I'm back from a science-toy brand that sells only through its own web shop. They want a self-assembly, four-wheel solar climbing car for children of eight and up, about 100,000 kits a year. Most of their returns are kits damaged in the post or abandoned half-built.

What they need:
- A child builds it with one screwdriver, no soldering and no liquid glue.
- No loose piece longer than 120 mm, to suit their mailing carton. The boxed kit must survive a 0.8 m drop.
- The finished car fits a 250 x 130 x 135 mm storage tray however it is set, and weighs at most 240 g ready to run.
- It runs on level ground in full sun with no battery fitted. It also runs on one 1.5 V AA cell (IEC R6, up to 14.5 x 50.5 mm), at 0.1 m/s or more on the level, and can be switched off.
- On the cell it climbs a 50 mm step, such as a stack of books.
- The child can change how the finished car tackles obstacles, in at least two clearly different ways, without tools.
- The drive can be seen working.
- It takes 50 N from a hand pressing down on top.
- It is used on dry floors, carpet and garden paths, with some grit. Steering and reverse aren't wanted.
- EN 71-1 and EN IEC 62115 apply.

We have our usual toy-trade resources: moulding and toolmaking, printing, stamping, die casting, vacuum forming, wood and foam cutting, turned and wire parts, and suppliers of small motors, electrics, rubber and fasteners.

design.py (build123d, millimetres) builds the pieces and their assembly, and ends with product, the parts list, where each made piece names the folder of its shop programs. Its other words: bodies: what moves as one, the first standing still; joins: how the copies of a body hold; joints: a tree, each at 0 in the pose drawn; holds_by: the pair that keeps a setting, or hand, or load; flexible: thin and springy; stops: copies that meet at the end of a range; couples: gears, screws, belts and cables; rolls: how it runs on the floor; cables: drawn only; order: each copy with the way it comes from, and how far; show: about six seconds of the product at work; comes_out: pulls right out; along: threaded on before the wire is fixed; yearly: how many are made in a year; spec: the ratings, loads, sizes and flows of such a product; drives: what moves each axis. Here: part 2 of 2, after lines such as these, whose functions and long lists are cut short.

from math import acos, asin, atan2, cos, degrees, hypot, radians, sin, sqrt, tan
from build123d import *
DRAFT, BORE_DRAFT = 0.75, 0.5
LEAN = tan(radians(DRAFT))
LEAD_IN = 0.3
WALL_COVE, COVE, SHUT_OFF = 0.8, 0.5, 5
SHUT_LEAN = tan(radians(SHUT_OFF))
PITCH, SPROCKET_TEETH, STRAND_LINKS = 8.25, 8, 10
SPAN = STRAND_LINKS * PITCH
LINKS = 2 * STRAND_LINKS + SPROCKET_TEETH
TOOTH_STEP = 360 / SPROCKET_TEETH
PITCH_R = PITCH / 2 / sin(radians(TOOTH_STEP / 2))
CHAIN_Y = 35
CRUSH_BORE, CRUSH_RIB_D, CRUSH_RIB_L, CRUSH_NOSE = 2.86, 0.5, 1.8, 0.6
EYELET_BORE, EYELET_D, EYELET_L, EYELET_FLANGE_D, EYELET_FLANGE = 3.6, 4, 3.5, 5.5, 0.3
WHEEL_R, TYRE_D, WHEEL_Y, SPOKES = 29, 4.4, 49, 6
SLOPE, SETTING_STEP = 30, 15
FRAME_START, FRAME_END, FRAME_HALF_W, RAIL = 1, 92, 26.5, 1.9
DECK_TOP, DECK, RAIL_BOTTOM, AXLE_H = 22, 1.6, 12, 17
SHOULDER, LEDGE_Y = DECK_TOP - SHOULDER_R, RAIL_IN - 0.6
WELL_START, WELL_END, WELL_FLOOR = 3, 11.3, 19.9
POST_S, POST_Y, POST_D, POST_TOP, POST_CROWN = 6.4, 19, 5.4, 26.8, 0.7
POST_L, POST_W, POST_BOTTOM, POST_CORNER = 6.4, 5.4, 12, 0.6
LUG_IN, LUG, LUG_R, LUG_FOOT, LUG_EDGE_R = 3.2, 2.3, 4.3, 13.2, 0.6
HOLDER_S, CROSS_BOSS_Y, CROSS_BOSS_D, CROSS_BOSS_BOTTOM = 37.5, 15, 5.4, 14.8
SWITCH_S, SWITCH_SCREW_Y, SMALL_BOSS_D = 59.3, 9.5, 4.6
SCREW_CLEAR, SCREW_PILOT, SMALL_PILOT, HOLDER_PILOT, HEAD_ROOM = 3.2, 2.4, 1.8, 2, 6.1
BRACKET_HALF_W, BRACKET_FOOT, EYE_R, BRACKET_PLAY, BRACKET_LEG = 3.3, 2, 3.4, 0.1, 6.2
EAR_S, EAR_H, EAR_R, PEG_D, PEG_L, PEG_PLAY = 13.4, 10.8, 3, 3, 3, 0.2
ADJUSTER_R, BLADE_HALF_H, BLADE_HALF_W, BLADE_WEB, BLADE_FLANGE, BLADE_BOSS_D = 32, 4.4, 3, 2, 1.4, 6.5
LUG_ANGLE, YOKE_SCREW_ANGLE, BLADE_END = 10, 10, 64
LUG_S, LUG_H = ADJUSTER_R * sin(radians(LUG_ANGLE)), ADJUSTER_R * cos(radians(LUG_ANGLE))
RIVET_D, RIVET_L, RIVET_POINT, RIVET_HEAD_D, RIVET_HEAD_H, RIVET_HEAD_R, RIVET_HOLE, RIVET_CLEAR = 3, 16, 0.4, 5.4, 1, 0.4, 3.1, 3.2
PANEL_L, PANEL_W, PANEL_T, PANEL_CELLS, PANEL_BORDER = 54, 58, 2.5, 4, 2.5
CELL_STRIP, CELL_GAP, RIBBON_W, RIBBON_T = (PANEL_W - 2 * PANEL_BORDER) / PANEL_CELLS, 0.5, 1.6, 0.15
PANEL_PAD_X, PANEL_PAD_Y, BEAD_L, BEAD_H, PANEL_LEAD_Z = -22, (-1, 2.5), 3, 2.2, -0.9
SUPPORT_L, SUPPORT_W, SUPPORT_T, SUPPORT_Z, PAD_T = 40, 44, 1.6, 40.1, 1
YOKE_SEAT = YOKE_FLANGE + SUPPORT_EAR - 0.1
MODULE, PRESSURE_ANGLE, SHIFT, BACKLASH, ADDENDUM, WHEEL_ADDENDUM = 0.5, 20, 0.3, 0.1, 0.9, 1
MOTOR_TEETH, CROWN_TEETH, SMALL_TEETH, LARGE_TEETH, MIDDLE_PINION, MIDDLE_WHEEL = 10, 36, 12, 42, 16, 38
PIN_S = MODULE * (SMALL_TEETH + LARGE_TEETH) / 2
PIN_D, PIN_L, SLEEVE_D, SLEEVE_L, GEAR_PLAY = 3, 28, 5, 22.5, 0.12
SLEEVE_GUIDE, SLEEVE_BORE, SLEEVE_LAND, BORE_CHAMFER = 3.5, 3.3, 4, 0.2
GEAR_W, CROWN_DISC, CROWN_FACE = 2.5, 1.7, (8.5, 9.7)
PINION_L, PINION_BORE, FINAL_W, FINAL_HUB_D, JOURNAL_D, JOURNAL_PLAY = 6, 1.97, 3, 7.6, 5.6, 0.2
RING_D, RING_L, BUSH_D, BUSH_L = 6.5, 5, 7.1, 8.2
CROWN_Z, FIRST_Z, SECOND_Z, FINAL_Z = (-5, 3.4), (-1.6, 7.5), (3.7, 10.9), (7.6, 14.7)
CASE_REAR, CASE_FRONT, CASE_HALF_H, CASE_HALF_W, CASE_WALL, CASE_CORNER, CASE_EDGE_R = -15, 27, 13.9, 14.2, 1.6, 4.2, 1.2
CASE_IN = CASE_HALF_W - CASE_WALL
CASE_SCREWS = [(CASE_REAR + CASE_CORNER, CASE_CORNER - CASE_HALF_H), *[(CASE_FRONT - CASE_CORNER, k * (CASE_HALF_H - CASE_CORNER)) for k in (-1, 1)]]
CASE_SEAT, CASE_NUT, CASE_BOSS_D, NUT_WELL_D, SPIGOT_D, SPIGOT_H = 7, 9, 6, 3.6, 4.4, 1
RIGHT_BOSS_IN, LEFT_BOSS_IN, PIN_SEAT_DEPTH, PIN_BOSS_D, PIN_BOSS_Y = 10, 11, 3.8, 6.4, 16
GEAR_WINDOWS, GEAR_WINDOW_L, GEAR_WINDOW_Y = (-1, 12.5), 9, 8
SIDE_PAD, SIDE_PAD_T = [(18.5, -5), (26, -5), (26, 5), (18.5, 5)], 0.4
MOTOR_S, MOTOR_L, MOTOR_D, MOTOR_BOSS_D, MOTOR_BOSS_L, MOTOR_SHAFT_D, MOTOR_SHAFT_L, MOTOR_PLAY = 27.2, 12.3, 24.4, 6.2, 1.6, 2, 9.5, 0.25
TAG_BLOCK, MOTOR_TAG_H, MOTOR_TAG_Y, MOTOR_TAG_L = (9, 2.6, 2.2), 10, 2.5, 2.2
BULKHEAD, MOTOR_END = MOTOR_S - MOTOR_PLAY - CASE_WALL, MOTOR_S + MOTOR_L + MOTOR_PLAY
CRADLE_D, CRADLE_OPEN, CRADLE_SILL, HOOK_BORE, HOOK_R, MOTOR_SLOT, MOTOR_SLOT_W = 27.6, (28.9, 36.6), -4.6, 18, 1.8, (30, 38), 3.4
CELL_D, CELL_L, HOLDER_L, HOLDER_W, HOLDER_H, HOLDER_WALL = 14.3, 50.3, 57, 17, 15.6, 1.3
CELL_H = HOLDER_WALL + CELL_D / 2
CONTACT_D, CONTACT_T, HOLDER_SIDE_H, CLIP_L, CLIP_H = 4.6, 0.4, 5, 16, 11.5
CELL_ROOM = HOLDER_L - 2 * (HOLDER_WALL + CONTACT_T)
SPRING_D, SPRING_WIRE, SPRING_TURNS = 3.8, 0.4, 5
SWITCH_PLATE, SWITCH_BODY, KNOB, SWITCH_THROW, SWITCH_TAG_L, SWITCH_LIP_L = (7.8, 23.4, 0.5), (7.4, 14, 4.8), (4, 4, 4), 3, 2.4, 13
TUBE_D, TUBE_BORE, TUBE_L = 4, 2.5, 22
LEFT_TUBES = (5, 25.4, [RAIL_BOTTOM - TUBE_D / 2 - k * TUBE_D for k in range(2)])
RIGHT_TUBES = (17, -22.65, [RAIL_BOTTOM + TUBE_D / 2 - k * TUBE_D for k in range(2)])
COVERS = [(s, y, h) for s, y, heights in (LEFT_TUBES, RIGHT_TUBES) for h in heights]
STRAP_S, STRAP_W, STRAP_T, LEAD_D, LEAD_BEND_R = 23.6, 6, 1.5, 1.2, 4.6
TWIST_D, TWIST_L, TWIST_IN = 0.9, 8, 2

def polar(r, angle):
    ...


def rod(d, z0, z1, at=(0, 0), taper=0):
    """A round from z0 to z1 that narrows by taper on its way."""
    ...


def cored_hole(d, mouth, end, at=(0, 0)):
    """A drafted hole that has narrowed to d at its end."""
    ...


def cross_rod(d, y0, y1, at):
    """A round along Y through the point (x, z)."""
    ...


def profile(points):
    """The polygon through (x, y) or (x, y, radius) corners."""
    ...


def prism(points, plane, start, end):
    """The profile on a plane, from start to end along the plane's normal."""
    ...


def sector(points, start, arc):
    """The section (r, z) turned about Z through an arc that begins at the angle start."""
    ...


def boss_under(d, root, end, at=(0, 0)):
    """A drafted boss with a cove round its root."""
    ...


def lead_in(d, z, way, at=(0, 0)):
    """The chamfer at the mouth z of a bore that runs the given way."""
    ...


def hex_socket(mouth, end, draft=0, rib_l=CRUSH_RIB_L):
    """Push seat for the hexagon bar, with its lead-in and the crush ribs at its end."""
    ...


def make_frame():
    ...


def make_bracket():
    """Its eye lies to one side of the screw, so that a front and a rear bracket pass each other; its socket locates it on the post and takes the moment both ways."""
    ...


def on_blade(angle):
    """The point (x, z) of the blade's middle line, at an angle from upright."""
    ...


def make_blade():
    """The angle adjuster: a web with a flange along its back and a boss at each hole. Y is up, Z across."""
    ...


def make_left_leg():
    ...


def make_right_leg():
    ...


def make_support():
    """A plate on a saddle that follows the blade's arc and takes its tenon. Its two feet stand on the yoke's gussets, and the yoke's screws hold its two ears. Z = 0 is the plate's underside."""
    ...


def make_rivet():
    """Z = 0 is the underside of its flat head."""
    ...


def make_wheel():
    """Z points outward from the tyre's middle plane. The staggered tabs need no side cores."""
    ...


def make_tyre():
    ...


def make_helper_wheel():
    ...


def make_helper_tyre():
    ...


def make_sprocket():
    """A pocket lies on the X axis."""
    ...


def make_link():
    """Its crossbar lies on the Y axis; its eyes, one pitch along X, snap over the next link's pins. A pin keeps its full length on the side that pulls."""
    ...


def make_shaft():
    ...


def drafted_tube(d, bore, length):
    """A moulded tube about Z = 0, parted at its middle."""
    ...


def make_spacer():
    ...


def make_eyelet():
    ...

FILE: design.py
# ---------------------------------------------------------------- reducer


def gear_outline(teeth, shift):
    """Involute teeth, one of them on the X axis."""
    pitch_r, alpha = MODULE * teeth / 2, radians(PRESSURE_ANGLE)
    base, tip, root = pitch_r * cos(alpha), pitch_r + MODULE * (shift + (ADDENDUM if shift > 0 else WHEEL_ADDENDUM)), pitch_r - MODULE * (1.25 - shift)
    thick = MODULE * (radians(90) + 2 * shift * tan(alpha)) - BACKLASH / 2

    def half(r):
        a = acos(min(base / r, 1))
        return degrees(thick / 2 / pitch_r + tan(alpha) - alpha - tan(a) + a)

    start = max(base, root)
    radii, edges = (start, (start + tip) / 2, tip), []
    for k in range(teeth):
        at, following = k * 360 / teeth, (k + 1) * 360 / teeth
        rise, fall = [polar(r, at - half(r)) for r in radii], [polar(r, at + half(r)) for r in radii[::-1]]
        floor = [polar(root, at + half(start)), polar(root, following - half(start))]
        edges += [Edge.make_three_point_arc(*rise), Edge.make_line(rise[-1], fall[0]), Edge.make_three_point_arc(*fall), Edge.make_line(*floor)]
        if start > root:
            edges += [Edge.make_line(fall[-1], floor[0]), Edge.make_line(floor[1], polar(start, following - half(start)))]
    return Face(Wire(edges))


def make_pinion():
    with BuildPart() as p:
        extrude(gear_outline(MOTOR_TEETH, SHIFT), amount=PINION_L, dir=(0, 0, 1))
        add(rod(PINION_BORE, 0, PINION_L), mode=Mode.SUBTRACT)
    return p.part


def make_crown_gear():
    length, depth = CROWN_Z[1] - CROWN_Z[0], MODULE * (1.3 + ADDENDUM - 0.1)
    with BuildPart() as p:
        add(rod(2 * CROWN_FACE[1], 0, CROWN_DISC))
        extrude(gear_outline(SMALL_TEETH, SHIFT).moved(Pos(0, 0, CROWN_DISC)), amount=length - CROWN_DISC, dir=(0, 0, 1))
        with BuildSketch(Plane.YZ.offset(CROWN_FACE[0])):
            Polygon((-0.56, CROWN_DISC), (0.56, CROWN_DISC), (0.13, CROWN_DISC + depth), (-0.13, CROWN_DISC + depth), align=None)
        tooth = extrude(amount=CROWN_FACE[1] - CROWN_FACE[0] - 0.05, mode=Mode.PRIVATE)
        with PolarLocations(0, CROWN_TEETH):
            add(tooth)
        add(rod(PIN_D + GEAR_PLAY, 0, length), mode=Mode.SUBTRACT)
    return p.part


def compound_gear(wheel, pinion, faces, bore):
    length = faces[1] - faces[0]
    with BuildPart() as p:
        extrude(gear_outline(wheel, -SHIFT), amount=GEAR_W, dir=(0, 0, 1))
        extrude(gear_outline(pinion, SHIFT).moved(Pos(0, 0, GEAR_W)), amount=length - GEAR_W, dir=(0, 0, 1))
        add([cored_hole(bore + GEAR_PLAY, mouth, length / 2) for mouth in (0, length)], mode=Mode.SUBTRACT)
    return p.part


def make_first_compound():
    return compound_gear(LARGE_TEETH, MIDDLE_PINION, FIRST_Z, SLEEVE_D)


def make_second_compound():
    return compound_gear(MIDDLE_WHEEL, SMALL_TEETH, SECOND_Z, PIN_D)


def make_final_gear():
    """Its journal runs in the left half of the case."""
    length = FINAL_Z[1] - FINAL_Z[0]
    with BuildPart() as p:
        extrude(gear_outline(LARGE_TEETH, -SHIFT), amount=FINAL_W, dir=(0, 0, 1))
        add(rod(FINAL_HUB_D, 0, LEFT_BOSS_IN - GEAR_PLAY - FINAL_Z[0]))
        add(rod(JOURNAL_D, 0, length))
        for mouth in (0, length):
            add(hex_socket(mouth, length / 2, BORE_DRAFT, CRUSH_RIB_L / 2), mode=Mode.SUBTRACT)
    return p.part


def make_sleeve():
    """It goes onto the bar with its top end first."""
    with BuildPart() as p:
        add(rod(SLEEVE_D, 0, SLEEVE_L))
        chamfer(p.edges().filter_by(GeomType.CIRCLE), LEAD_IN)
        add([rod(SLEEVE_BORE, 0, SLEEVE_L), rod(SLEEVE_GUIDE, SLEEVE_LAND, SLEEVE_L), lead_in(SLEEVE_GUIDE + 2 * (BORE_CHAMFER - LEAD_IN), SLEEVE_L, -1)], mode=Mode.SUBTRACT)
    return p.part


def make_spacer_ring():
    return drafted_tube(RING_D, PIN_D + 0.2, RING_L)


def make_bush():
    return drafted_tube(BUSH_D, SLEEVE_D + 0.2, BUSH_L)


def half_drum(start, end, d, edge_r):
    """Half of a drum about the motor's axis, with its ends drafted along Z and its far edge rounded."""
    with BuildPart(mode=Mode.PRIVATE) as p:
        add(Solid.make_cylinder(d / 2, end + 1, Plane.YZ))
        add(prism([(start, 0), (end, 0), (end - LEAN * d, d), (start + LEAN * d, d)], Plane.XZ, -d, d), mode=Mode.INTERSECT)
        fillet(p.edges().filter_by(lambda e: e.center().X > end - 1 and e.center().Z > 1), edge_r)
    return p.part


def case_skin():
    """The outside of a case half. X and Y are the front frame's X and Z; Z is outward from the parting."""
    h = CASE_HALF_H
    with BuildPart(mode=Mode.PRIVATE) as p:
        extrude(profile([(CASE_REAR, -h, CASE_CORNER), (CASE_FRONT, -h, CASE_EDGE_R), (CASE_FRONT, h, CASE_EDGE_R), (CASE_REAR, h, h)]), amount=CASE_HALF_W, taper=DRAFT)
        chamfer(p.edges().group_by(Axis.Z)[-1], 0.4)
        add(half_drum(BULKHEAD, MOTOR_END + CASE_WALL, CRADLE_D, HOOK_R))
        add(prism(SIDE_PAD, Plane.XY, CASE_HALF_W, CASE_HALF_W + SIDE_PAD_T))
        # The peg enters a front hinge bracket and takes the reaction torque
        shoulder = POST_Y - BRACKET_HALF_W - 0.05
        peg = rod(PEG_D, shoulder, shoulder + PEG_L, (EAR_S, EAR_H), BORE_DRAFT)
        add([rod(PEG_D + 1.6, CASE_IN, shoulder, (EAR_S, EAR_H), DRAFT), peg.chamfer(LEAD_IN, None, peg.edges().sort_by(Axis.Z)[-1:])])
        add(rod(PIN_BOSS_D, CASE_IN, PIN_BOSS_Y, (PIN_S, 0), DRAFT))
        add(rod(FINAL_HUB_D + 1, CASE_IN, POST_Y - BRACKET_HALF_W - EYELET_FLANGE - GEAR_PLAY, taper=DRAFT))
    return p.part


def case_notches():
    """The openings in a half's rim, which run on outward: the windows under the gears, the slot under the motor, and the cradle's open side, top and end."""
    far = 2 * MOTOR_END

    def notch(start, end, depth, radius, y0, y1):
        return prism([(start, 0), (end, 0), (end - depth * SHUT_LEAN, depth, radius), (start + depth * SHUT_LEAN, depth, radius)], Plane.XZ, -y0, -y1)

    return [*[notch(s - GEAR_WINDOW_L / 2, s + GEAR_WINDOW_L / 2, GEAR_WINDOW_Y, WALL_COVE, 2 - CASE_HALF_H, -far) for s in GEAR_WINDOWS],
            notch(*MOTOR_SLOT, MOTOR_SLOT_W / 2, 1.5, -HOOK_BORE / 2, -far),
            notch(*CRADLE_OPEN, CRADLE_D / 2 + 0.1, 0, CRADLE_SILL, far),
            notch(CRADLE_OPEN[1] - 2, far, (TAG_BLOCK[0] + MOTOR_PLAY) / 2, 0, 0, far),
            Solid.make_cylinder(HOOK_BORE / 2, far, Plane.YZ.offset(MOTOR_END - 1))]


def case_half(bearing_d, boss_in, screw_d, seat, well_d):
    """boss_in: the inner face of its bearing bosses. Each screw hole widens to well_d outside its seat."""
    rear, h, r, cove = CASE_REAR + CASE_WALL, CASE_HALF_H - CASE_WALL, CASE_BOSS_D / 2, CASE_EDGE_R
    first, last, step = CASE_SCREWS[0][0] + r, CASE_SCREWS[-1][0] - r, CASE_SCREWS[-1][1] - r
    with BuildPart(mode=Mode.PRIVATE) as room:
        extrude(profile([(rear, h, h), (rear, -step, cove), (first, -step, r), (first, -h, cove), (last, -h, cove), (last, -step, r), (BULKHEAD, -step, cove),
                         (BULKHEAD, step, cove), (last, step, r), (last, h, cove)]), amount=CASE_IN)
        draft(room.faces().filter_by(Axis.Z, reverse=True), Plane.XY, DRAFT)
        fillet(room.edges().group_by(Axis.Z)[-1], WALL_COVE)
        if well_d > CASE_BOSS_D - CASE_WALL:
            add([boss_under(2 * CASE_CORNER, CASE_IN, seat - CASE_WALL, at) for at in CASE_SCREWS], mode=Mode.SUBTRACT)
        add([boss_under(FINAL_HUB_D + 1, CASE_IN, boss_in), boss_under(PIN_BOSS_D, CASE_IN, boss_in, (PIN_S, 0))], mode=Mode.SUBTRACT)
    with BuildPart(mode=Mode.PRIVATE) as p:
        add(case_skin())
        add(room.part, mode=Mode.SUBTRACT)
        # Seats of the can and its nose, and the openings
        add(half_drum(MOTOR_S - MOTOR_PLAY, MOTOR_END, MOTOR_D + MOTOR_PLAY, COVE), mode=Mode.SUBTRACT)
        add(Solid.make_cylinder((MOTOR_BOSS_D + MOTOR_PLAY) / 2, 4, Plane.YZ.offset(BULKHEAD - 1)), mode=Mode.SUBTRACT)
        for notch in case_notches():
            add(notch, mode=Mode.SUBTRACT)
        # Bearing, seat of the gear pin, and screw holes
        add([cored_hole(bearing_d - 0.05, boss_in, PIN_BOSS_Y), lead_in(bearing_d, boss_in, 1)], mode=Mode.SUBTRACT)
        add([cored_hole(PIN_D + 0.01, boss_in, boss_in + PIN_SEAT_DEPTH, (PIN_S, 0)), lead_in(PIN_D, boss_in, 1, (PIN_S, 0))], mode=Mode.SUBTRACT)
        for at in CASE_SCREWS:
            add([cored_hole(screw_d, -SPIGOT_H, seat, at), rod(well_d, CASE_HALF_W, seat, at, DRAFT)], mode=Mode.SUBTRACT)
    return p.part


def make_right_case():
    with BuildPart() as p:
        add(case_half(SLEEVE_D + GEAR_PLAY, RIGHT_BOSS_IN, SCREW_CLEAR, CASE_SEAT, HEAD_ROOM))
        add([rod(SPIGOT_D + 0.1, 0, SPIGOT_H + 0.2, at, 5) for at in CASE_SCREWS], mode=Mode.SUBTRACT)
    return p.part


def make_left_case():
    with BuildPart() as p:
        add(case_half(JOURNAL_D + JOURNAL_PLAY, LEFT_BOSS_IN, SCREW_PILOT, CASE_NUT, NUT_WELL_D))
        add([rod(SPIGOT_D, 0, -SPIGOT_H, at, 5) - cored_hole(SCREW_PILOT, -SPIGOT_H, CASE_NUT, at) for at in CASE_SCREWS])
        mirror(about=Plane.XY, mode=Mode.REPLACE)
    return p.part


# ---------------------------------------------------------------- bought parts


def make_motor():
    """The shaft points along +Z from the front face."""
    with BuildPart() as p:
        add(rod(MOTOR_D, -MOTOR_L, 0))
        fillet(p.edges().filter_by(GeomType.CIRCLE), 0.6)
        add(rod(MOTOR_BOSS_D, 0, MOTOR_BOSS_L))
        with Locations((0, MOTOR_TAG_H, 1 - MOTOR_L)):
            Box(*TAG_BLOCK[:2], TAG_BLOCK[2] + 1, align=(Align.CENTER, Align.CENTER, Align.MAX))
        with BuildSketch(Plane.XY.offset(-MOTOR_L - TAG_BLOCK[2])):
            with Locations(*[(k * MOTOR_TAG_Y, MOTOR_TAG_H) for k in (-1, 1)]):
                Rectangle(2, 0.4)
        extrude(amount=-MOTOR_TAG_L)
        add(rod(MOTOR_SHAFT_D + 0.06, -MOTOR_L, MOTOR_BOSS_L), mode=Mode.SUBTRACT)
    return p.part


def make_motor_shaft():
    with BuildPart() as p:
        add(rod(MOTOR_SHAFT_D, 0.05 - MOTOR_L, MOTOR_SHAFT_L))
    return p.part


def make_gear_pin():
    with BuildPart() as p:
        add(rod(PIN_D, 0, PIN_L))
        chamfer(p.edges().filter_by(GeomType.CIRCLE), LEAD_IN)
    return p.part


def make_cell():
    with BuildPart() as p:
        add(rod(CELL_D, 0, CELL_L - 1.2))
        fillet(p.edges().filter_by(GeomType.CIRCLE), 0.5)
        add(rod(5.1, CELL_L - 1.2, CELL_L))
    return p.part


def make_holder():
    """An open tray along Y, with a clip on each side."""
    w = HOLDER_W / 2
    with BuildPart() as p:
        with BuildSketch(Plane.XZ) as end:
            Polygon((-w, 0), (w, 0), (w - 0.3, HOLDER_H), (0.3 - w, HOLDER_H), align=None)
            fillet(end.vertices().group_by(Axis.Y)[-1], 5.5)
        extrude(amount=HOLDER_L / 2, both=True)
        inner = HOLDER_L / 2 - HOLDER_WALL
        add(cross_rod(CELL_D + 0.3, -inner, inner, (0, CELL_H + 0.15)), mode=Mode.SUBTRACT)
        clip = CLIP_L / 2
        add(prism([(-inner, HOLDER_SIDE_H), (-clip - 2, HOLDER_SIDE_H), (-clip, CLIP_H), (clip, CLIP_H), (clip + 2, HOLDER_SIDE_H), (inner, HOLDER_SIDE_H), (inner, 20), (-inner, 20)], Plane.YZ, -10, 10), mode=Mode.SUBTRACT)
        add([cross_rod(3, -30, 30, (0, CELL_H)), cross_rod(LEAD_D + 0.6, -30, 30, (w - 2.4, 2.6)) - cross_rod(4, -inner + 2, inner - 2, (w - 2.4, 2.6))], mode=Mode.SUBTRACT)
        add([rod(2.7, 0, HOLDER_WALL), Solid.make_cone(1.35, 2.55, 1.1, Plane.XY.offset(HOLDER_WALL - 1.1)), rod(5.1, HOLDER_WALL, CELL_H)], mode=Mode.SUBTRACT)
    return p.part


def make_contact():
    """A hollow rivet through the holder's end wall."""
    with BuildPart() as p:
        add([rod(CONTACT_D, 0, CONTACT_T), rod(3, 0, -HOLDER_WALL), rod(CONTACT_D + 1.6, -HOLDER_WALL, -HOLDER_WALL - CONTACT_T)])
        fillet(p.edges().sort_by(Axis.Z)[-1], 0.3)
        add(rod(2.3, CONTACT_T, -HOLDER_WALL), mode=Mode.SUBTRACT)
    return p.part


def make_cell_spring():
    """Its ends lie flat on the contact and on the cell."""
    fitted = CELL_ROOM - CELL_L
    with BuildPart() as p:
        with BuildLine():
            coil = Helix(fitted / SPRING_TURNS, fitted, SPRING_D / 2)
        with BuildSketch(Plane(coil @ 0, z_dir=coil % 0)):
            Circle(SPRING_WIRE / 2)
        sweep(is_frenet=True)
        add(rod(2 * SPRING_D, 0, fitted), mode=Mode.INTERSECT)
    return p.part


def make_switch():
    """Z = 0 is the underside of its face plate."""
    with BuildPart() as p:
        with BuildSketch():
            RectangleRounded(*SWITCH_PLATE[:2], 0.6)
            Rectangle(SWITCH_PLATE[0] + 2 * SWITCH_PLATE[2], SWITCH_LIP_L)
            with GridLocations(0, 2 * SWITCH_SCREW_Y, 1, 2):
                Circle(1.25, mode=Mode.SUBTRACT)
        extrude(amount=SWITCH_PLATE[2])
        Box(*SWITCH_BODY, align=(Align.CENTER, Align.CENTER, Align.MAX))
        with BuildSketch(Plane.XY.offset(-SWITCH_BODY[2])):
            with GridLocations(0, 4.5, 1, 3):
                Rectangle(1.6, 0.4)
        extrude(amount=-SWITCH_TAG_L)
        with Locations((0, 0, -0.1)):
            Box(KNOB[0] + 0.2, KNOB[1] + 2 * SWITCH_THROW, 1, align=(Align.CENTER, Align.CENTER, Align.MIN), mode=Mode.SUBTRACT)
        with Locations((0, 0, -2.2)):
            Box(KNOB[0] + 1.6, SWITCH_BODY[1] - 0.8, 2.1, align=(Align.CENTER, Align.CENTER, Align.MIN), mode=Mode.SUBTRACT)
    return p.part


def make_knob():
    with BuildPart() as p:
        with Locations((0, 0, -0.2)):
            Box(*KNOB, align=(Align.CENTER, Align.CENTER, Align.MIN))
            Box(KNOB[0] + 1.4, SWITCH_BODY[1] - 0.8 - 2 * SWITCH_THROW, 2, align=(Align.CENTER, Align.CENTER, Align.MAX))
        with Locations((0, 0, KNOB[2] - 0.2)):
            with GridLocations(0, 1.2, 1, 3):
                Box(KNOB[0], 0.5, 0.6, mode=Mode.SUBTRACT)
    return p.part


def make_panel():
    """Four cell strips under epoxy; beneath, two solder pads and the bead that holds their leads."""
    with BuildPart() as p:
        with BuildSketch():
            RectangleRounded(PANEL_L, PANEL_W, 0.8)
        extrude(amount=PANEL_T - 0.1)
        fillet(p.edges().group_by(Axis.Z)[-1], 0.7)
        with BuildSketch(Plane.XY.offset(PANEL_T - 0.1)):
            with GridLocations(0, CELL_STRIP, 1, PANEL_CELLS):
                Rectangle(PANEL_L - 2 * PANEL_BORDER, CELL_STRIP - CELL_GAP)
        extrude(amount=0.1)
        with BuildSketch():
            with Locations((PANEL_PAD_X - BEAD_L, sum(PANEL_PAD_Y) / 2)):
                SlotCenterToCenter(PANEL_PAD_Y[1] - PANEL_PAD_Y[0] + 2, BEAD_L, rotation=90)
        extrude(amount=-BEAD_H)
        fillet(p.edges().group_by(Axis.Z)[0], 0.6)
        add([Solid.make_cylinder(LEAD_D / 2 + 0.05, 2 * BEAD_L, Plane((PANEL_PAD_X, y, PANEL_LEAD_Z), z_dir=(-1, 0, 0))) for y in PANEL_PAD_Y], mode=Mode.SUBTRACT)
        add([rod(2.6, 0, -1.2, (PANEL_PAD_X, y)) for y in PANEL_PAD_Y])
    return p.part


def make_ribbon():
    """The tinned conductor on each cell, which joins it to the next."""
    with BuildPart() as p:
        Box(RIBBON_W, CELL_STRIP - CELL_GAP, RIBBON_T, align=(Align.CENTER, Align.CENTER, Align.MIN))
    return p.part


def make_pad():
    with BuildPart() as p:
        with BuildSketch():
            RectangleRounded(SUPPORT_L - 2, SUPPORT_W - 2, 1)
        extrude(amount=PAD_T)
    return p.part


def make_tube():
    with BuildPart() as p:
        add(rod(TUBE_D, 0, TUBE_L))
        add(rod(TUBE_BORE, 0, TUBE_L), mode=Mode.SUBTRACT)
    return p.part


def make_twist():
    with BuildPart() as p:
        add(rod(TWIST_D, 0, TWIST_L))
    return p.part


def strap_turn(tubes, layers):
    """A hook-and-loop strap round two tubes and the rail beside them, so many layers thick."""
    _, y, heights = tubes
    side = y / abs(y)
    with BuildPart(mode=Mode.PRIVATE) as p:
        with BuildSketch(Plane.YZ) as loop:
            with Locations((y, sum(heights) / 2)):
                SlotCenterToCenter(TUBE_D, TUBE_D, rotation=90)
            with Locations((side * (FRAME_HALF_W + LEDGE_Y) / 2, (DECK_TOP + RAIL_BOTTOM) / 2)):
                Rectangle(FRAME_HALF_W - LEDGE_Y, DECK_TOP - RAIL_BOTTOM)
            make_hull()
            held = loop.sketch_local
            offset(amount=layers * STRAP_T)
            add(held, mode=Mode.SUBTRACT)
        extrude(amount=STRAP_W / 2, both=True)
    return p.part


def lapped_strap(tubes, lap_y):
    """Its end laps over the turn beside and under the tubes, as far as lap_y."""
    top = tubes[2][0] - 0.5
    lap = prism([(lap_y, -5), (40, -5), (40, top), (lap_y, top)], Plane.YZ, -STRAP_W, STRAP_W)
    with BuildPart() as p:
        add(strap_turn(tubes, 1))
        add(strap_turn(tubes, 2) & lap)
    return p.part


def make_left_strap():
    """Round the left rail and the tubes under it."""
    return lapped_strap(LEFT_TUBES, 25)


def make_right_strap():
    """Round the right rail and the tubes inside it; its lap lies inboard and below, clear of the chain."""
    return lapped_strap(RIGHT_TUBES, -27)


def make_screw(d, length):
    """Pan-head self-tapping screw with a cross recess."""
    head, high = 1.9 * d, 0.83 * d
    with BuildPart() as p:
        add(rod(head, 0, high))
        fillet(p.edges().sort_by(Axis.Z)[-1], 0.4 * d)
        add(sector([(0, 0), (0, -length), (0.1 * d, -length), (d / 2, 0.8 * d - length), (d / 2, 0)], 0, 360))
        with BuildSketch(Plane.XY.offset(high)):
            Rectangle(d, 0.22 * d)
            Rectangle(0.22 * d, d)
        extrude(amount=-0.5 * d, mode=Mode.SUBTRACT)
    return p.part


def make_countersunk_screw():
    with BuildPart() as p:
        add(sector([(0, 0), (0, -8), (0.1, -8), (1.25, -5), (1.25, -1.25), (2.5, 0)], 0, 360))
        with BuildSketch():
            Rectangle(2.5, 0.55)
            Rectangle(0.55, 2.5)
        extrude(amount=-0.9, mode=Mode.SUBTRACT)
    return p.part


# ---------------------------------------------------------------- places

DROP = SLOPE - degrees(asin(AXLE_H / SPAN))
AXLE_X, SHAFT_Z = SPAN * cos(radians(DROP)), WHEEL_R + SPAN * sin(radians(DROP))
YOKE = Pos(0, 0, SHAFT_Z)
FRONT = YOKE * Rot(0, 0, 180) * Rot(0, SLOPE, 0)
REAR = YOKE * Rot(0, SLOPE, 0)
CENTRE, FRONT_AXLE, REAR_AXLE = (0, SHAFT_Z), (-AXLE_X, WHEEL_R), (AXLE_X, WHEEL_R)
# The shafts' angles differ by whole steps of the hexagon and of the sprocket
CENTRE_TURN = -4
FRONT_TURN, REAR_TURN = CENTRE_TURN + TOOTH_STEP, CENTRE_TURN + 2 * TOOTH_STEP + 60


def point(frame, x, y, z):
    return [round(v, 3) for v in (frame * Pos(x, y, z)).position]


def way(frame, x, y, z):
    return [round(v, 5) for v in (frame * Pos(x, y, z)).position - frame.position]


def across(axis, left, turn=0, side=1):
    """On a shaft through axis (x, z), so far to the left; the piece's Z points left, or right with side -1."""
    x, z, *_ = axis
    return Pos(x, -left, z) * Rot(0, -turn, 0) * Rot(90 * side, 0, 0)


def meshing(turn, teeth, toward, other_teeth):
    """The angle of the gear that lies in the direction toward, so that its teeth mesh."""
    return toward + 180 + 180 / other_teeth - (turn - toward) * teeth / other_teeth


GEAR_PIN = tuple(point(FRONT, PIN_S, 0, 0)[::2])
TO_PIN = 180 + SLOPE
SECOND_TURN = meshing(CENTRE_TURN, LARGE_TEETH, TO_PIN, SMALL_TEETH)
FIRST_TURN = meshing(SECOND_TURN, MIDDLE_WHEEL, TO_PIN + 180, MIDDLE_PINION)
CROWN_TURN = meshing(FIRST_TURN, LARGE_TEETH, TO_PIN, SMALL_TEETH)
PINION_TURN = 180 / MOTOR_TEETH - (CROWN_TURN - 180 - SLOPE) * CROWN_TEETH / MOTOR_TEETH
MOTOR = FRONT * Location(Plane((MOTOR_S, 0, 0), x_dir=(0, -1, 0), z_dir=(-1, 0, 0)))
CASE = FRONT * Rot(90, 0, 0)
HOLDER = FRONT * Pos(HOLDER_S, 0, DECK_TOP)
SWITCH = FRONT * Pos(SWITCH_S, 0, DECK_TOP)
SUPPORT = YOKE * Pos(0, 0, SUPPORT_Z)
PANEL = SUPPORT * Pos(0, 0, SUPPORT_T + PAD_T)
TO_LEFT = Rot(-90, 0, 0)


def chain(axle, left):
    """The places of a loop's links, round the centre shaft and an axle."""
    heading = degrees(atan2(axle[1] - CENTRE[1], axle[0] - CENTRE[0]))

    def pin(t):
        back, t = divmod(t % LINKS, LINKS / 2)
        start, end = (Vector(axle), Vector(CENTRE)) if back else (Vector(CENTRE), Vector(axle))
        turned = TOOTH_STEP * max(t - STRAND_LINKS, 0)
        return start + (end - start) * min(t / STRAND_LINKS, 1) + polar(PITCH_R, heading + 90 + 180 * back - turned)

    first = (heading + 90 - CENTRE_TURN) / TOOTH_STEP % 1
    pins = [pin(first + k) for k in range(LINKS + 1)]
    return [Pos(a.X, -left, a.Y) * Rot(0, -degrees(atan2(b.Y - a.Y, b.X - a.X)), 0) for a, b in zip(pins, pins[1:])]


LINK_PLACES = chain(FRONT_AXLE, -CHAIN_Y) + chain(REAR_AXLE, CHAIN_Y)


def rivet_place(frame):
    x, _, z = point(frame, LUG_S, 0, LUG_H)
    return across((x, z), LEAN * (LUG_H - RIVET_HEAD_D / 2 - WELL_FLOOR) - LUG_IN - LUG, side=-1)


if __name__ == "__main__":
    frame, bracket, eyelet, shaft, rivet = make_frame(), make_bracket(), make_eyelet(), make_shaft(), make_rivet()
    wheel, tyre, sprocket, link, spacer = make_wheel(), make_tyre(), make_sprocket(), make_link(), make_spacer()
    helper, helper_tyre, contact, tube, twist, ribbon = make_helper_wheel(), make_helper_tyre(), make_contact(), make_tube(), make_twist(), make_ribbon()
    bracket_screw, long_screw, switch_screw = make_screw(3, 8), make_screw(3, 15), make_screw(2.3, 5)
    brackets = [half * Pos(0, k * POST_Y, 0) for half in (FRONT, REAR) for k in (1, -1)]
    wheels = [across(axle, k * WHEEL_Y, turn, k) for axle, turn in ((FRONT_AXLE, FRONT_TURN), (REAR_AXLE, REAR_TURN)) for k in (1, -1)]
    helpers = [across(CENTRE, k * WHEEL_Y, CENTRE_TURN, k) for k in (1, -1)]
    rail_face = FRAME_HALF_W - LEAN * (SHOULDER - AXLE_H) + 0.035
    assembly = Compound(children=[
        FRONT * frame,  # Frame-1
        REAR * frame,  # Frame-2
        *[place * bracket for place in brackets],  # Hinge bracket
        *[place * Pos(POST_S, 0, POST_BOTTOM - BRACKET_FOOT) * Rot(180, 0, 0) * bracket_screw for place in brackets],  # Bracket screw
        *[place * Pos(0, BRACKET_HALF_W, 0) * TO_LEFT * eyelet for place in brackets],  # Eyelet
        *[across(axle, k * rail_face, 0, k) * eyelet for axle in (FRONT_AXLE, REAR_AXLE) for k in (1, -1)],  # Eyelet
        across(CENTRE, 0) * make_blade(),  # Adjuster blade-1
        across(CENTRE, 0) * make_left_leg(),  # Left yoke leg-1
        across(CENTRE, 0) * make_right_leg(),  # Right yoke leg-1
        *[across(Vector(CENTRE) + on_blade(-k * YOKE_SCREW_ANGLE), k * (BLADE_HALF_W + YOKE_SEAT), 0, k) * long_screw for k in (1, -1)],  # Yoke screw
        *[rivet_place(half) * rivet for half in (FRONT, REAR)],  # Rivet
        SUPPORT * make_support(),  # Panel support-1
        SUPPORT * Pos(0, 0, SUPPORT_T) * make_pad(),  # Adhesive pad-1
        PANEL * make_panel(),  # Solar panel-1
        *[PANEL * Pos(0, (k - (PANEL_CELLS - 1) / 2) * CELL_STRIP, PANEL_T) * ribbon for k in range(PANEL_CELLS)],  # Panel ribbon
        CASE * make_right_case(),  # Right case-1
        CASE * make_left_case(),  # Left case-1
        *[FRONT * Pos(s, -CASE_SEAT, h) * Rot(90, 0, 0) * long_screw for s, h in CASE_SCREWS],  # Case screw
        MOTOR * make_motor(),  # Motor-1
        MOTOR * make_motor_shaft(),  # Motor shaft-1
        MOTOR * Pos(0, 0, MOTOR_SHAFT_L - PINION_L) * Rot(0, 0, PINION_TURN) * make_pinion(),  # Pinion-1
        across(GEAR_PIN, (LEFT_BOSS_IN - RIGHT_BOSS_IN - PIN_L) / 2) * make_gear_pin(),  # Gear pin-1
        across(GEAR_PIN, CROWN_Z[0] - RING_L / 2) * make_spacer_ring(),  # Spacer ring-1
        across(GEAR_PIN, CROWN_Z[0], CROWN_TURN) * make_crown_gear(),  # Crown gear-1
        across(CENTRE, FIRST_Z[0], FIRST_TURN) * make_first_compound(),  # First compound gear-1
        across(GEAR_PIN, SECOND_Z[0], SECOND_TURN) * make_second_compound(),  # Second compound gear-1
        across(CENTRE, FINAL_Z[0], CENTRE_TURN) * make_final_gear(),  # Final gear-1
        across(CENTRE, FINAL_Z[0] - SLEEVE_L) * make_sleeve(),  # Sleeve-1
        across(CENTRE, FIRST_Z[0] - 0.1 - BUSH_L / 2) * make_bush(),  # Bush-1
        across(CENTRE, 0, CENTRE_TURN) * shaft,  # Hexagon shaft-1
        across(FRONT_AXLE, 0, FRONT_TURN) * shaft,  # Hexagon shaft-2
        across(REAR_AXLE, 0, REAR_TURN) * shaft,  # Hexagon shaft-3
        *[across(CENTRE, k * CHAIN_Y, CENTRE_TURN) * sprocket for k in (-1, 1)],  # Sprocket
        across(FRONT_AXLE, -CHAIN_Y, FRONT_TURN) * sprocket,  # Sprocket-3
        across(REAR_AXLE, CHAIN_Y, REAR_TURN - 60) * sprocket,  # Sprocket-4
        across(FRONT_AXLE, CHAIN_Y) * spacer,  # Axle spacer-1
        across(REAR_AXLE, -CHAIN_Y) * spacer,  # Axle spacer-2
        *[place * link for place in LINK_PLACES],  # Chain link
        *[place * wheel for place in wheels],  # Wheel
        *[place * tyre for place in wheels],  # Tyre
        *[place * helper for place in helpers],  # Helper wheel
        *[place * helper_tyre for place in helpers],  # Helper tyre
        HOLDER * make_holder(),  # Cell holder-1
        *[HOLDER * Pos(0, k * HOLDER_L / 2, CELL_H) * Rot(-90 * k, 0, 0) * contact for k in (1, -1)],  # Holder contact
        HOLDER * Pos(0, -CELL_ROOM / 2, CELL_H) * TO_LEFT * make_cell_spring(),  # Holder spring-1
        HOLDER * Pos(0, 0, HOLDER_WALL) * make_countersunk_screw(),  # Holder screw-1
        HOLDER * Pos(0, CELL_ROOM / 2 - CELL_L, CELL_H) * TO_LEFT * make_cell(),  # Cell-1
        SWITCH * make_switch(),  # Switch-1
        SWITCH * make_knob(),  # Switch knob-1
        *[SWITCH * Pos(0, k * SWITCH_SCREW_Y, SWITCH_PLATE[2]) * switch_screw for k in (1, -1)],  # Switch screw
        *[FRONT * Pos(s, y, h) * Rot(0, 90, 0) * tube for s, y, h in COVERS],  # Joint cover
        *[FRONT * Pos(s + TWIST_IN, y, h) * Rot(0, 90, 0) * twist for s, y, h in COVERS],  # Twisted joint
        FRONT * Pos(STRAP_S, 0, 0) * make_left_strap(),  # Left strap-1
        FRONT * Pos(STRAP_S, 0, 0) * make_right_strap(),  # Right strap-1
    ])


def copies(name, *numbers):
    return [f"{name}-{n}" for n in numbers]


def moulded(folder, material, finish):
    return {"folder": folder, "material": material, "finish": finish}


def hinge(name, on, moves, axis, **more):
    return {"name": name, "type": "hinge", "on": on, "moves": moves, "at": [axis[0], 0, axis[1]], "axis": [0, -1, 0], **more}


def put(*names, come=None, travel=30, **more):
    return {"put": list(names), **({"from": come, "travel": travel} if come else {}), **more}


def lead(colour, *points):
    """A lead through points (x, y, z) of the front frame, or ("yoke", x, y, z) of the panel."""
    return {"d": LEAD_D, "finish": f"{colour} plastic", "through": [["yoke", point(PANEL, *p[1:])] if p[0] == "yoke" else ["front frame", point(FRONT, *p)] for p in points]}


def from_pad(n):
    """A lead's straight run from a solder pad of the panel through the bead."""
    return [("yoke", PANEL_PAD_X - run, PANEL_PAD_Y[n], PANEL_LEAD_Z) for run in (1, BEAD_L, 2 * BEAD_L)]


def in_cover(n, side):
    """A lead's straight run into a joint cover, to the left (1) or right (-1) of its middle."""
    s, y, h = COVERS[n]
    return [(s + run, y + side * (LEAD_D / 2 + 0.01), h) for run in (TUBE_L, TUBE_L - 3, TUBE_L - 8, TWIST_IN + TWIST_L)]


def turn_into_cover(n):
    """A panel lead's half turn, inboard of a cover on the right, and its run into it."""
    run = in_cover(n, 1)
    s, y, h = run[0]
    return [(s + 4 + polar(LEAD_BEND_R, a)[0], y + LEAD_BEND_R + polar(LEAD_BEND_R, a)[1], h) for a in (90, 45, 0, -45, -90)] + run


def from_tag(side, off=0):
    """A lead's straight run from the motor's left (1) or right (-1) tag."""
    return [(MOTOR_S + MOTOR_L + TAG_BLOCK[2] + run, side * MOTOR_TAG_Y + off, MOTOR_TAG_H) for run in (1, MOTOR_TAG_L + 1)]


WHITE, BLACK, NATURAL = "white plastic", "black plastic", "#f1eee4 plastic"
LEFT, RIGHT, UP = [0, -1, 0], [0, 1, 0], [0, 0, 1]
FRONT_UP, FRONT_DOWN, REAR_UP, REAR_DOWN = way(FRONT, 0, 0, 1), way(FRONT, 0, 0, -1), way(REAR, 0, 0, 1), way(REAR, 0, 0, -1)
FRONT_CHAIN, REAR_CHAIN = copies("Chain link", *range(1, LINKS + 1)), copies("Chain link", *range(LINKS + 1, 2 * LINKS + 1))
MOTOR_NAME = "brushed solar motor with leads, 300 size, knurled shaft, 1.5 V 0.2 W, 5000 rpm, 1.6 mN m stalled"
PANEL_NAME = "epoxy solar panel with leads, 58 x 54, 2 V 150 mA"
HOLDER_NAME, SWITCH_NAME = "cell holder 1 x AA with leads", "slide switch with leads, on-off-on, 1 A, fixing holes 19 apart"
# Drawn this far, a rivet has left the blade and still stands in its first lug
RIVET_PULL, RIVET_OUT = 14, RIVET_L + 1
RIBBONS = copies("Panel ribbon", *range(1, PANEL_CELLS + 1))
WHEELS = [("Wheel", "Tyre", n) for n in (1, 2, 3, 4)] + [("Helper wheel", "Helper tyre", n) for n in (1, 2)]

product = {
    "name": "Solar four-wheel climbing car",
    "yearly": 100000,
    "pieces": {
        "Frame": moulded("frame", "ABS", WHITE),
        "Hinge bracket": moulded("bracket", "ABS", WHITE),
        "Adjuster blade": moulded("blade", "ABS", WHITE),
        "Left yoke leg": moulded("left_leg", "ABS", WHITE),
        "Right yoke leg": moulded("right_leg", "ABS", WHITE),
        "Panel support": moulded("support", "ABS", WHITE),
        "Wheel": moulded("wheel", "ABS", WHITE),
        "Sprocket": moulded("sprocket", "ABS", WHITE),
        "Axle spacer": moulded("spacer", "ABS", WHITE),
        "Helper wheel": moulded("helper_wheel", "ABS", BLACK),
        "Right case": moulded("right_case", "ABS", BLACK),
        "Left case": moulded("left_case", "ABS", BLACK),
        "Chain link": moulded("link", "acetal (POM)", BLACK),
        "Pinion": moulded("pinion", "acetal (POM)", NATURAL),
        "Crown gear": moulded("crown_gear", "acetal (POM)", NATURAL),
        "First compound gear": moulded("first_compound", "acetal (POM)", NATURAL),
        "Second compound gear": moulded("second_compound", "acetal (POM)", NATURAL),
        "Final gear": moulded("final_gear", "acetal (POM)", NATURAL),
        "Spacer ring": moulded("spacer_ring", "acetal (POM)", NATURAL),
        "Bush": moulded("bush", "acetal (POM)", NATURAL),
        "Tyre": moulded("tyre", "rubber NR", "black rubber"),
        "Helper tyre": moulded("helper_tyre", "rubber NR", "black rubber"),
        "Hexagon shaft": {"folder": "shaft", "material": "mild steel S235", "finish": "steel"},
        "Sleeve": {"folder": "sleeve", "material": "brass C360", "finish": "brass"},
        "Rivet": {"folder": "rivet", "material": "cold-heading steel C10C", "finish": "steel"},
        "Joint cover": {"folder": "tube", "material": "silicone", "finish": "#b9b9bf plastic"},
        "Adhesive pad": {"bought": "double-sided foam tape pad 38 x 42 x 1", "material": "foam", "finish": WHITE, "grams": 0.2},
        "Gear pin": {"bought": "ISO2338 3x28"},
        "Eyelet": {"bought": "brass eyelet, barrel 4 x 0.2 wall, bore 3.6, 3.5 long, flange 5.5", "material": "brass C260", "finish": "brass", "grams": 0.1},
        "Bracket screw": {"bought": "TAPPING 3x8"},
        "Case screw": {"bought": "TAPPING 3x15"},
        "Yoke screw": {"bought": "TAPPING 3x15"},
        "Switch screw": {"bought": "TAPPING 2.3x5"},
        "Holder screw": {"bought": "WOOD 2.5x8"},
        "Motor": {"bought": MOTOR_NAME, "material": "steel", "finish": "zinc steel", "grams": 19.5},
        "Motor shaft": {"bought": MOTOR_NAME, "material": "steel", "finish": "steel", "grams": 0.5},
        "Solar panel": {"bought": PANEL_NAME, "material": "FR4", "finish": "#2a2838 plastic", "grams": 11},
        "Panel ribbon": {"bought": PANEL_NAME, "material": "copper", "finish": "zinc steel", "grams": 0.03},
        "Cell holder": {"bought": HOLDER_NAME, "material": "PP", "finish": BLACK, "grams": 3.3},
        "Holder contact": {"bought": HOLDER_NAME, "material": "brass C260", "finish": "brass", "grams": 0.2},
        "Holder spring": {"bought": HOLDER_NAME, "material": "spring steel", "finish": "steel", "grams": 0.06},
        "Cell": {"bought": "CELL AA", "finish": "#a4a4b2 paint", "grams": 23},
        "Switch": {"bought": SWITCH_NAME, "material": "steel", "finish": "steel", "grams": 1.5},
        "Switch knob": {"bought": SWITCH_NAME, "material": "acetal (POM)", "finish": BLACK, "grams": 0.2},
        "Twisted joint": {"bought": "stranded copper hook-up wire 26 AWG, stripped ends", "material": "copper", "finish": "copper", "grams": 0.02},
        "Left strap": {"bought": "back-to-back hook-and-loop strip 6 x 56 x 1.5", "material": "PA6", "finish": BLACK, "grams": 0.2, "flexible": True},
        "Right strap": {"bought": "back-to-back hook-and-loop strip 6 x 56 x 1.5", "material": "PA6", "finish": BLACK, "grams": 0.2, "flexible": True},
    },
    "bodies": {
        "front frame": ["Frame-1"],
        "yoke": ["Adjuster blade-1", "Left yoke leg-1", "Right yoke leg-1", *copies("Yoke screw", 1, 2), "Panel support-1", "Adhesive pad-1", "Solar panel-1", *RIBBONS],
        "rear frame": ["Frame-2", *copies("Hinge bracket", 3, 4), *copies("Bracket screw", 3, 4), *copies("Eyelet", 3, 4, 7, 8), *REAR_CHAIN],
        "centre shaft": ["Hexagon shaft-1", "Sleeve-1", "Bush-1", "Final gear-1", *copies("Sprocket", 1, 2), *copies("Helper wheel", 1, 2), *copies("Helper tyre", 1, 2)],
        "front axle": ["Hexagon shaft-2", "Sprocket-3", "Axle spacer-1", *copies("Wheel", 1, 2), *copies("Tyre", 1, 2)],
        "rear axle": ["Hexagon shaft-3", "Sprocket-4", "Axle spacer-2", *copies("Wheel", 3, 4), *copies("Tyre", 3, 4)],
        "rotor": ["Motor shaft-1", "Pinion-1"],
        "crown gear": ["Crown gear-1"],
        "first compound": ["First compound gear-1"],
        "second compound": ["Second compound gear-1"],
        "front rivet": ["Rivet-1"],
        "rear rivet": ["Rivet-2"],
        "knob": ["Switch knob-1"],
    },
    "joins": [
        ["Pinion-1", "Motor shaft-1", "press"],
        *[[name, "Hexagon shaft-1", "press"] for name in ("Sleeve-1", "Final gear-1", *copies("Sprocket", 1, 2), *copies("Helper wheel", 1, 2))],
        *[[name, "Hexagon shaft-2", "press"] for name in ("Sprocket-3", *copies("Wheel", 1, 2))],
        *[[name, "Hexagon shaft-3", "press"] for name in ("Sprocket-4", *copies("Wheel", 3, 4))],
        *[[f"Eyelet-{n}", f"Hinge bracket-{n}", "press"] for n in (1, 2, 3, 4)],
        *[[f"Eyelet-{n}", f"Frame-{(n - 3) // 2}", "press"] for n in (5, 6, 7, 8)],
        # Each link also swivels on the pins that it is snapped over
        *[[a, b, "snap"] for loop in (FRONT_CHAIN, REAR_CHAIN) for a, b in zip(loop, loop[1:] + loop[:1])],
        ["Adhesive pad-1", "Panel support-1", "glue"],
        ["Solar panel-1", "Adhesive pad-1", "glue"],
        # The ribbon is soldered to the cells and potted with them in epoxy
        *[[name, "Solar panel-1", "glue"] for name in RIBBONS],
        ["Cell-1", "Cell holder-1", "snap"],
        *[["Left strap-1", name, "tie"] for name in ("Frame-1", *copies("Joint cover", 1, 2))],
        *[["Right strap-1", name, "tie"] for name in ("Frame-1", *copies("Joint cover", 3, 4))],
    ],
    "joints": [
        hinge("centre shaft", "front frame", "centre shaft", CENTRE),
        hinge("front axle", "front frame", "front axle", FRONT_AXLE),
        # A setting is held only at its ends and its middle, where the rivet finds a hole; changing it also turns the rear wheels through their chain
        hinge("front setting", "front frame", "yoke", CENTRE, range=[-SETTING_STEP, SETTING_STEP], after={"front rivet": RIVET_PULL}, holds_by=["Rivet-1", "Adjuster blade-1"], lifted=True),
        hinge("rear setting", "yoke", "rear frame", CENTRE, range=[-SETTING_STEP, SETTING_STEP], after={"rear rivet": RIVET_PULL}, holds_by=["Rivet-2", "Adjuster blade-1"], lifted=True),
        hinge("rear axle", "rear frame", "rear axle", REAR_AXLE),
        hinge("second compound", "front frame", "second compound", GEAR_PIN),
        hinge("first compound", "front frame", "first compound", CENTRE),
        hinge("crown gear", "front frame", "crown gear", GEAR_PIN),
        {"name": "rotor", "type": "hinge", "on": "front frame", "moves": "rotor", "at": point(MOTOR, 0, 0, 0), "axis": way(MOTOR, 0, 0, 1)},
        *[{"name": f"{end} rivet", "type": "slide", "on": f"{end} frame", "moves": f"{end} rivet", "at": point(half, LUG_S, 0, LUG_H), "axis": RIGHT, "range": [0, RIVET_OUT],
           "comes_out": True, "holds_by": [f"Rivet-{n}", f"Frame-{n}"]} for n, end, half in ((1, "front", FRONT), (2, "rear", REAR))],
        {"name": "switch", "type": "slide", "on": "front frame", "moves": "knob", "at": point(SWITCH, 0, 0, 0), "axis": LEFT, "range": [-SWITCH_THROW, SWITCH_THROW], "holds_by": ["Switch knob-1", "Switch-1"]},
    ],
    "stops": [*[{"joint": "switch", "at": k * SWITCH_THROW, "between": ["Switch knob-1", "Switch-1"]} for k in (-1, 1)],
              {"joint": "front rivet", "at": 0, "between": ["Rivet-1", "Frame-1"]}, {"joint": "rear rivet", "at": 0, "between": ["Rivet-2", "Frame-2"]}],
    "couples": [
        {"follows": "second compound", "drive": "centre shaft", "ratio": -LARGE_TEETH / SMALL_TEETH, "between": ["Second compound gear-1", "Final gear-1"]},
        {"follows": "first compound", "drive": "second compound", "ratio": -MIDDLE_WHEEL / MIDDLE_PINION, "between": ["First compound gear-1", "Second compound gear-1"]},
        {"follows": "crown gear", "drive": "first compound", "ratio": -LARGE_TEETH / SMALL_TEETH, "between": ["Crown gear-1", "First compound gear-1"]},
        {"follows": "rotor", "drive": "crown gear", "ratio": -CROWN_TEETH / MOTOR_TEETH, "between": ["Pinion-1", "Crown gear-1"]},
        # Each chain is a loop of 28 snapped links, every one of which travels round both of its sprockets
        *[{"follows": "front axle", "drive": "centre shaft", "between": ["Sprocket-3", "Sprocket-1"], "belt": name} for name in FRONT_CHAIN],
        *[{"follows": "rear axle", "drive": "centre shaft", "between": ["Sprocket-4", "Sprocket-2"], "belt": name} for name in REAR_CHAIN],
    ],
    "drives": [{"joint": "centre shaft", "by": ["Motor-1", "Motor shaft-1"], "rated": 0.06, "peak": 0.095, "speed": 285}],
    # The rear axle is driven as well
    "rolls": {"along": [-1, 0, 0], "wheels": [["front axle", "Tyre-1"], ["rear axle", "Tyre-3"]], "driven_by": "front axle"},
    # Two supplies, chosen by the switch: the cell, 1.5 V and up to 0.8 A, by its red lead to the left tag; the panel, 2 V and 150 mA, by its yellow lead to the right tag.
    # The common tag feeds the motor (0.06 A free, 0.1 A on the level, 0.67 A stalled) by the green lead and the motor's red one. The middle position is the stop.
    # Switch, holder and motor come with their leads soldered on, and the builder twists four pairs together: green and the motor's red, and the two black leads, on the left;
    # the two yellow and the two blue leads on the right, so that the panel goes on last. Its leads have slack under the deck for the steepest setting.
    "cables": [
        lead("red", (43.6, 26, 24.6), (43.8, 29, 24.7), (46, 32.4, 25.2), (50, 32.8, 25.6), (53.4, 29.4, 25.6), (55.5, 24.5, 24.6), (56, 20, 21.5), (55.4, 17.8, 17.4), (52.8, 15.8, 14), (49, 12, 13.2), (48.4, 7.6, 14.2), (51.5, 4.8, 15.5), (55, 4.5, 15.8), (58.5, 4.5, 15.8)),
        lead("#17704a", (58.5, 0, 15.8), (52, 0, 16), (46.5, 3, 16), (44, 9, 15.2), (43.3, 15, 14.4), (41.5, 20, 13.6), (37.5, 21.8, 12.4), (33.8, 22.6, 11), (30.3, 24.2, 10.1), *in_cover(0, -1)),
        lead("red", *from_tag(1), (48.3, 4.2, 10), (49.8, 8, 10), (49.2, 13, 10.2), (46.6, 19, 11.2), (42.2, 22.7, 12.1), (37.7, 23.2, 11.9), (34, 23.9, 10.8), (30.5, 25.5, 10.1), *in_cover(0, 1)),
        lead("black", (43.6, -26, 24.6), (43.8, -29, 24.9), (46, -32.2, 26.6), (50, -32.4, 27.8), (53.2, -29, 27.4), (55, -24.2, 25.2), (55, -20, 21.5), (54, -18, 17), (50.5, -15.5, 13.4), (47, -7, 12.4), (45.6, 2, 12.6), (45, 10, 12), (42, 16.8, 10.7), (36.5, 19, 10.2), (32.6, 21, 8.7), (30.2, 23.6, 6.8), *in_cover(1, -1)),
        lead("black", *from_tag(-1, 0.6), (49, -0.8, 9.2), (52, 3, 8), (52, 9, 7.5), (48.4, 15.6, 8.4), (42.6, 19.7, 9.6), (36.8, 20.4, 9.9), (33.4, 22, 8.5), (30.8, 24.7, 6.7), *in_cover(1, 1)),
        lead("#e8b818", (58.5, -4.5, 15.8), (54, -4.7, 15.8), (49.5, -8, 16.2), (48.8, -13.5, 16.4), (49, -18.5, 16), (46.8, -22.3, 14.7), (42.5, -23.3, 14), *in_cover(2, -1)),
        lead("#1f45a8", *from_tag(-1, -0.6), (49, -4.6, 9.8), (52, -9, 9.4), (52.4, -15, 9.2), (50.5, -20.3, 9.6), (46.5, -22.9, 10), (42.5, -23.3, 10), *in_cover(3, -1)),
        lead("#e8b818", *from_pad(0), ("yoke", -32, 1, -2.8), ("yoke", -34.5, 7, -10), (20.5, -16.5, 30), (22.5, -17.8, 20.5), (26.5, -18, 16.5), (32, -17.8, 14.3), (37.5, -15.2, 13), *turn_into_cover(2)),
        lead("#1f45a8", *from_pad(1), ("yoke", -32.5, 4, -2.6), ("yoke", -36.5, 9, -10), (23.5, -15, 30), (25.8, -15.8, 20), (29, -16, 14.5), (33, -15.4, 11.4), (38, -14.2, 10), *turn_into_cover(3)),
    ],
    "order": [
        # Gearbox
        {"group": "motor", "steps": [put("Motor-1", "Motor shaft-1"), put("Pinion-1", come=way(MOTOR, 0, 0, 1), travel=8)]},
        {"group": "centre shaft", "steps": [put("Hexagon shaft-1"), put("Sleeve-1", come=RIGHT, travel=70)]},
        put("Right case-1"),
        put("@centre shaft", come=LEFT, travel=70),
        *[put(name, come=LEFT, travel=70) for name in ("Gear pin-1", "Spacer ring-1", "Bush-1", "Crown gear-1", "@motor", "First compound gear-1", "Second compound gear-1", "Final gear-1", "Left case-1")],
        put(*copies("Case screw", 1, 2, 3), come=RIGHT),
        # Hinge brackets and frames
        *[{"group": f"bracket {n}", "steps": [put(f"Hinge bracket-{n}"), put(f"Eyelet-{n}", come=side, travel=6)]} for n, side in ((1, LEFT), (2, LEFT), (3, RIGHT), (4, RIGHT))],
        *[put(f"@bracket {n}", come=side, travel=40) for n, side in ((4, LEFT), (1, LEFT), (2, RIGHT), (3, RIGHT))],
        {"group": "front frame", "steps": [
            put("Frame-1"), put("Eyelet-5", come=LEFT, travel=6), put("Eyelet-6", come=RIGHT, travel=6),
            put("Switch-1", "Switch knob-1", come=FRONT_UP), put(*copies("Switch screw", 1, 2), come=FRONT_UP),
            put("Cell holder-1", *copies("Holder contact", 1, 2), "Holder spring-1", come=FRONT_UP), put("Holder screw-1", come=FRONT_UP)]},
        {"group": "rear frame", "steps": [put("Frame-2"), put("Eyelet-7", come=LEFT, travel=6), put("Eyelet-8", come=RIGHT, travel=6)]},
        put("@front frame", come=FRONT_UP),
        put(*copies("Bracket screw", 1, 2), come=FRONT_DOWN),
        put("@rear frame", come=REAR_UP),
        put(*copies("Bracket screw", 3, 4), come=REAR_DOWN),
        # Yoke and panel support
        put("Left yoke leg-1", come=LEFT, travel=50),
        put("Adjuster blade-1", come=UP),
        put(*copies("Rivet", 1, 2), come=RIGHT, travel=RIVET_OUT + 3),
        put("Right yoke leg-1", come=RIGHT, travel=50),
        put("Panel support-1", come=UP, travel=15),
        put("Yoke screw-1", come=LEFT),
        put("Yoke screw-2", come=RIGHT),
        # Axles; each chain is snapped together end to end, laid round its sprockets and closed
        put(*copies("Hexagon shaft", 2, 3), come=LEFT, travel=80),
        put("Sprocket-1", "Sprocket-3", "Axle spacer-2", come=RIGHT),
        put("Sprocket-2", "Sprocket-4", "Axle spacer-1", come=LEFT),
        *[{"group": f"{end} chain", "steps": [put(names[0]), *[put(name, come=way(place, 1, 0, 0), travel=4) for name, place in zip(names[1:-1], places[1:])],
                                              put(names[-1], come=way(places[-1], 0, 0, 1), travel=6)]}
          for end, names, places in (("front", FRONT_CHAIN, LINK_PLACES[:LINKS]), ("rear", REAR_CHAIN, LINK_PLACES[LINKS:]))],
        *[put(f"@{end} chain", in_place="wound") for end in ("front", "rear")],
        # Wheels
        *[{"group": f"{wheel}-{n}", "steps": [put(f"{wheel}-{n}"), put(f"{tyre}-{n}", come=LEFT if n % 2 else RIGHT, travel=12)]} for wheel, tyre, n in WHEELS],
        *[put(f"@{wheel}-{n}", come=LEFT if n % 2 else RIGHT, travel=12) for wheel, _, n in WHEELS],
        # Panel, leads and cell
        put("Adhesive pad-1", come=UP, travel=10),
        put("Solar panel-1", *RIBBONS, come=UP, travel=10),
        *[{"group": f"joint {n}", "steps": [put(f"Twisted joint-{n}"), put(f"Joint cover-{n}", come=way(FRONT, -1, 0, 0), travel=TUBE_L)]} for n in (1, 2, 3, 4)],
        *[put(f"@joint {n}", come=FRONT_DOWN, travel=12) for n in (1, 2, 3, 4)],
        put("Left strap-1", in_place="tied"),
        put("Right strap-1", in_place="tied"),
        put("Cell-1", come=FRONT_UP, travel=16),
    ],
    "show": [
        {"move": {"switch": SWITCH_THROW}, "seconds": 0.4},
        {"move": {"centre shaft": 720}, "seconds": 3, "steady": True},
        {"move": {"switch": 0}, "seconds": 0.4},
        {"move": {"front rivet": RIVET_PULL, "rear rivet": RIVET_PULL}, "seconds": 0.5},
        {"move": {"front setting": SETTING_STEP, "rear setting": SETTING_STEP}, "seconds": 0.7},
        {"move": {"front setting": 0, "rear setting": 0}, "seconds": 0.7},
        {"move": {"front rivet": 0, "rear rivet": 0}, "seconds": 0.5},
    ],
    # The mass with the cell is an estimate, and the load is a child's hand pressing on the panel
    "spec": {"size": [215, 115, 100], "grams": 190, "volts": 1.5, "loads": [{"on": "Solar panel-1", "newtons": 50, "way": [0, 0, -1]}]},
}
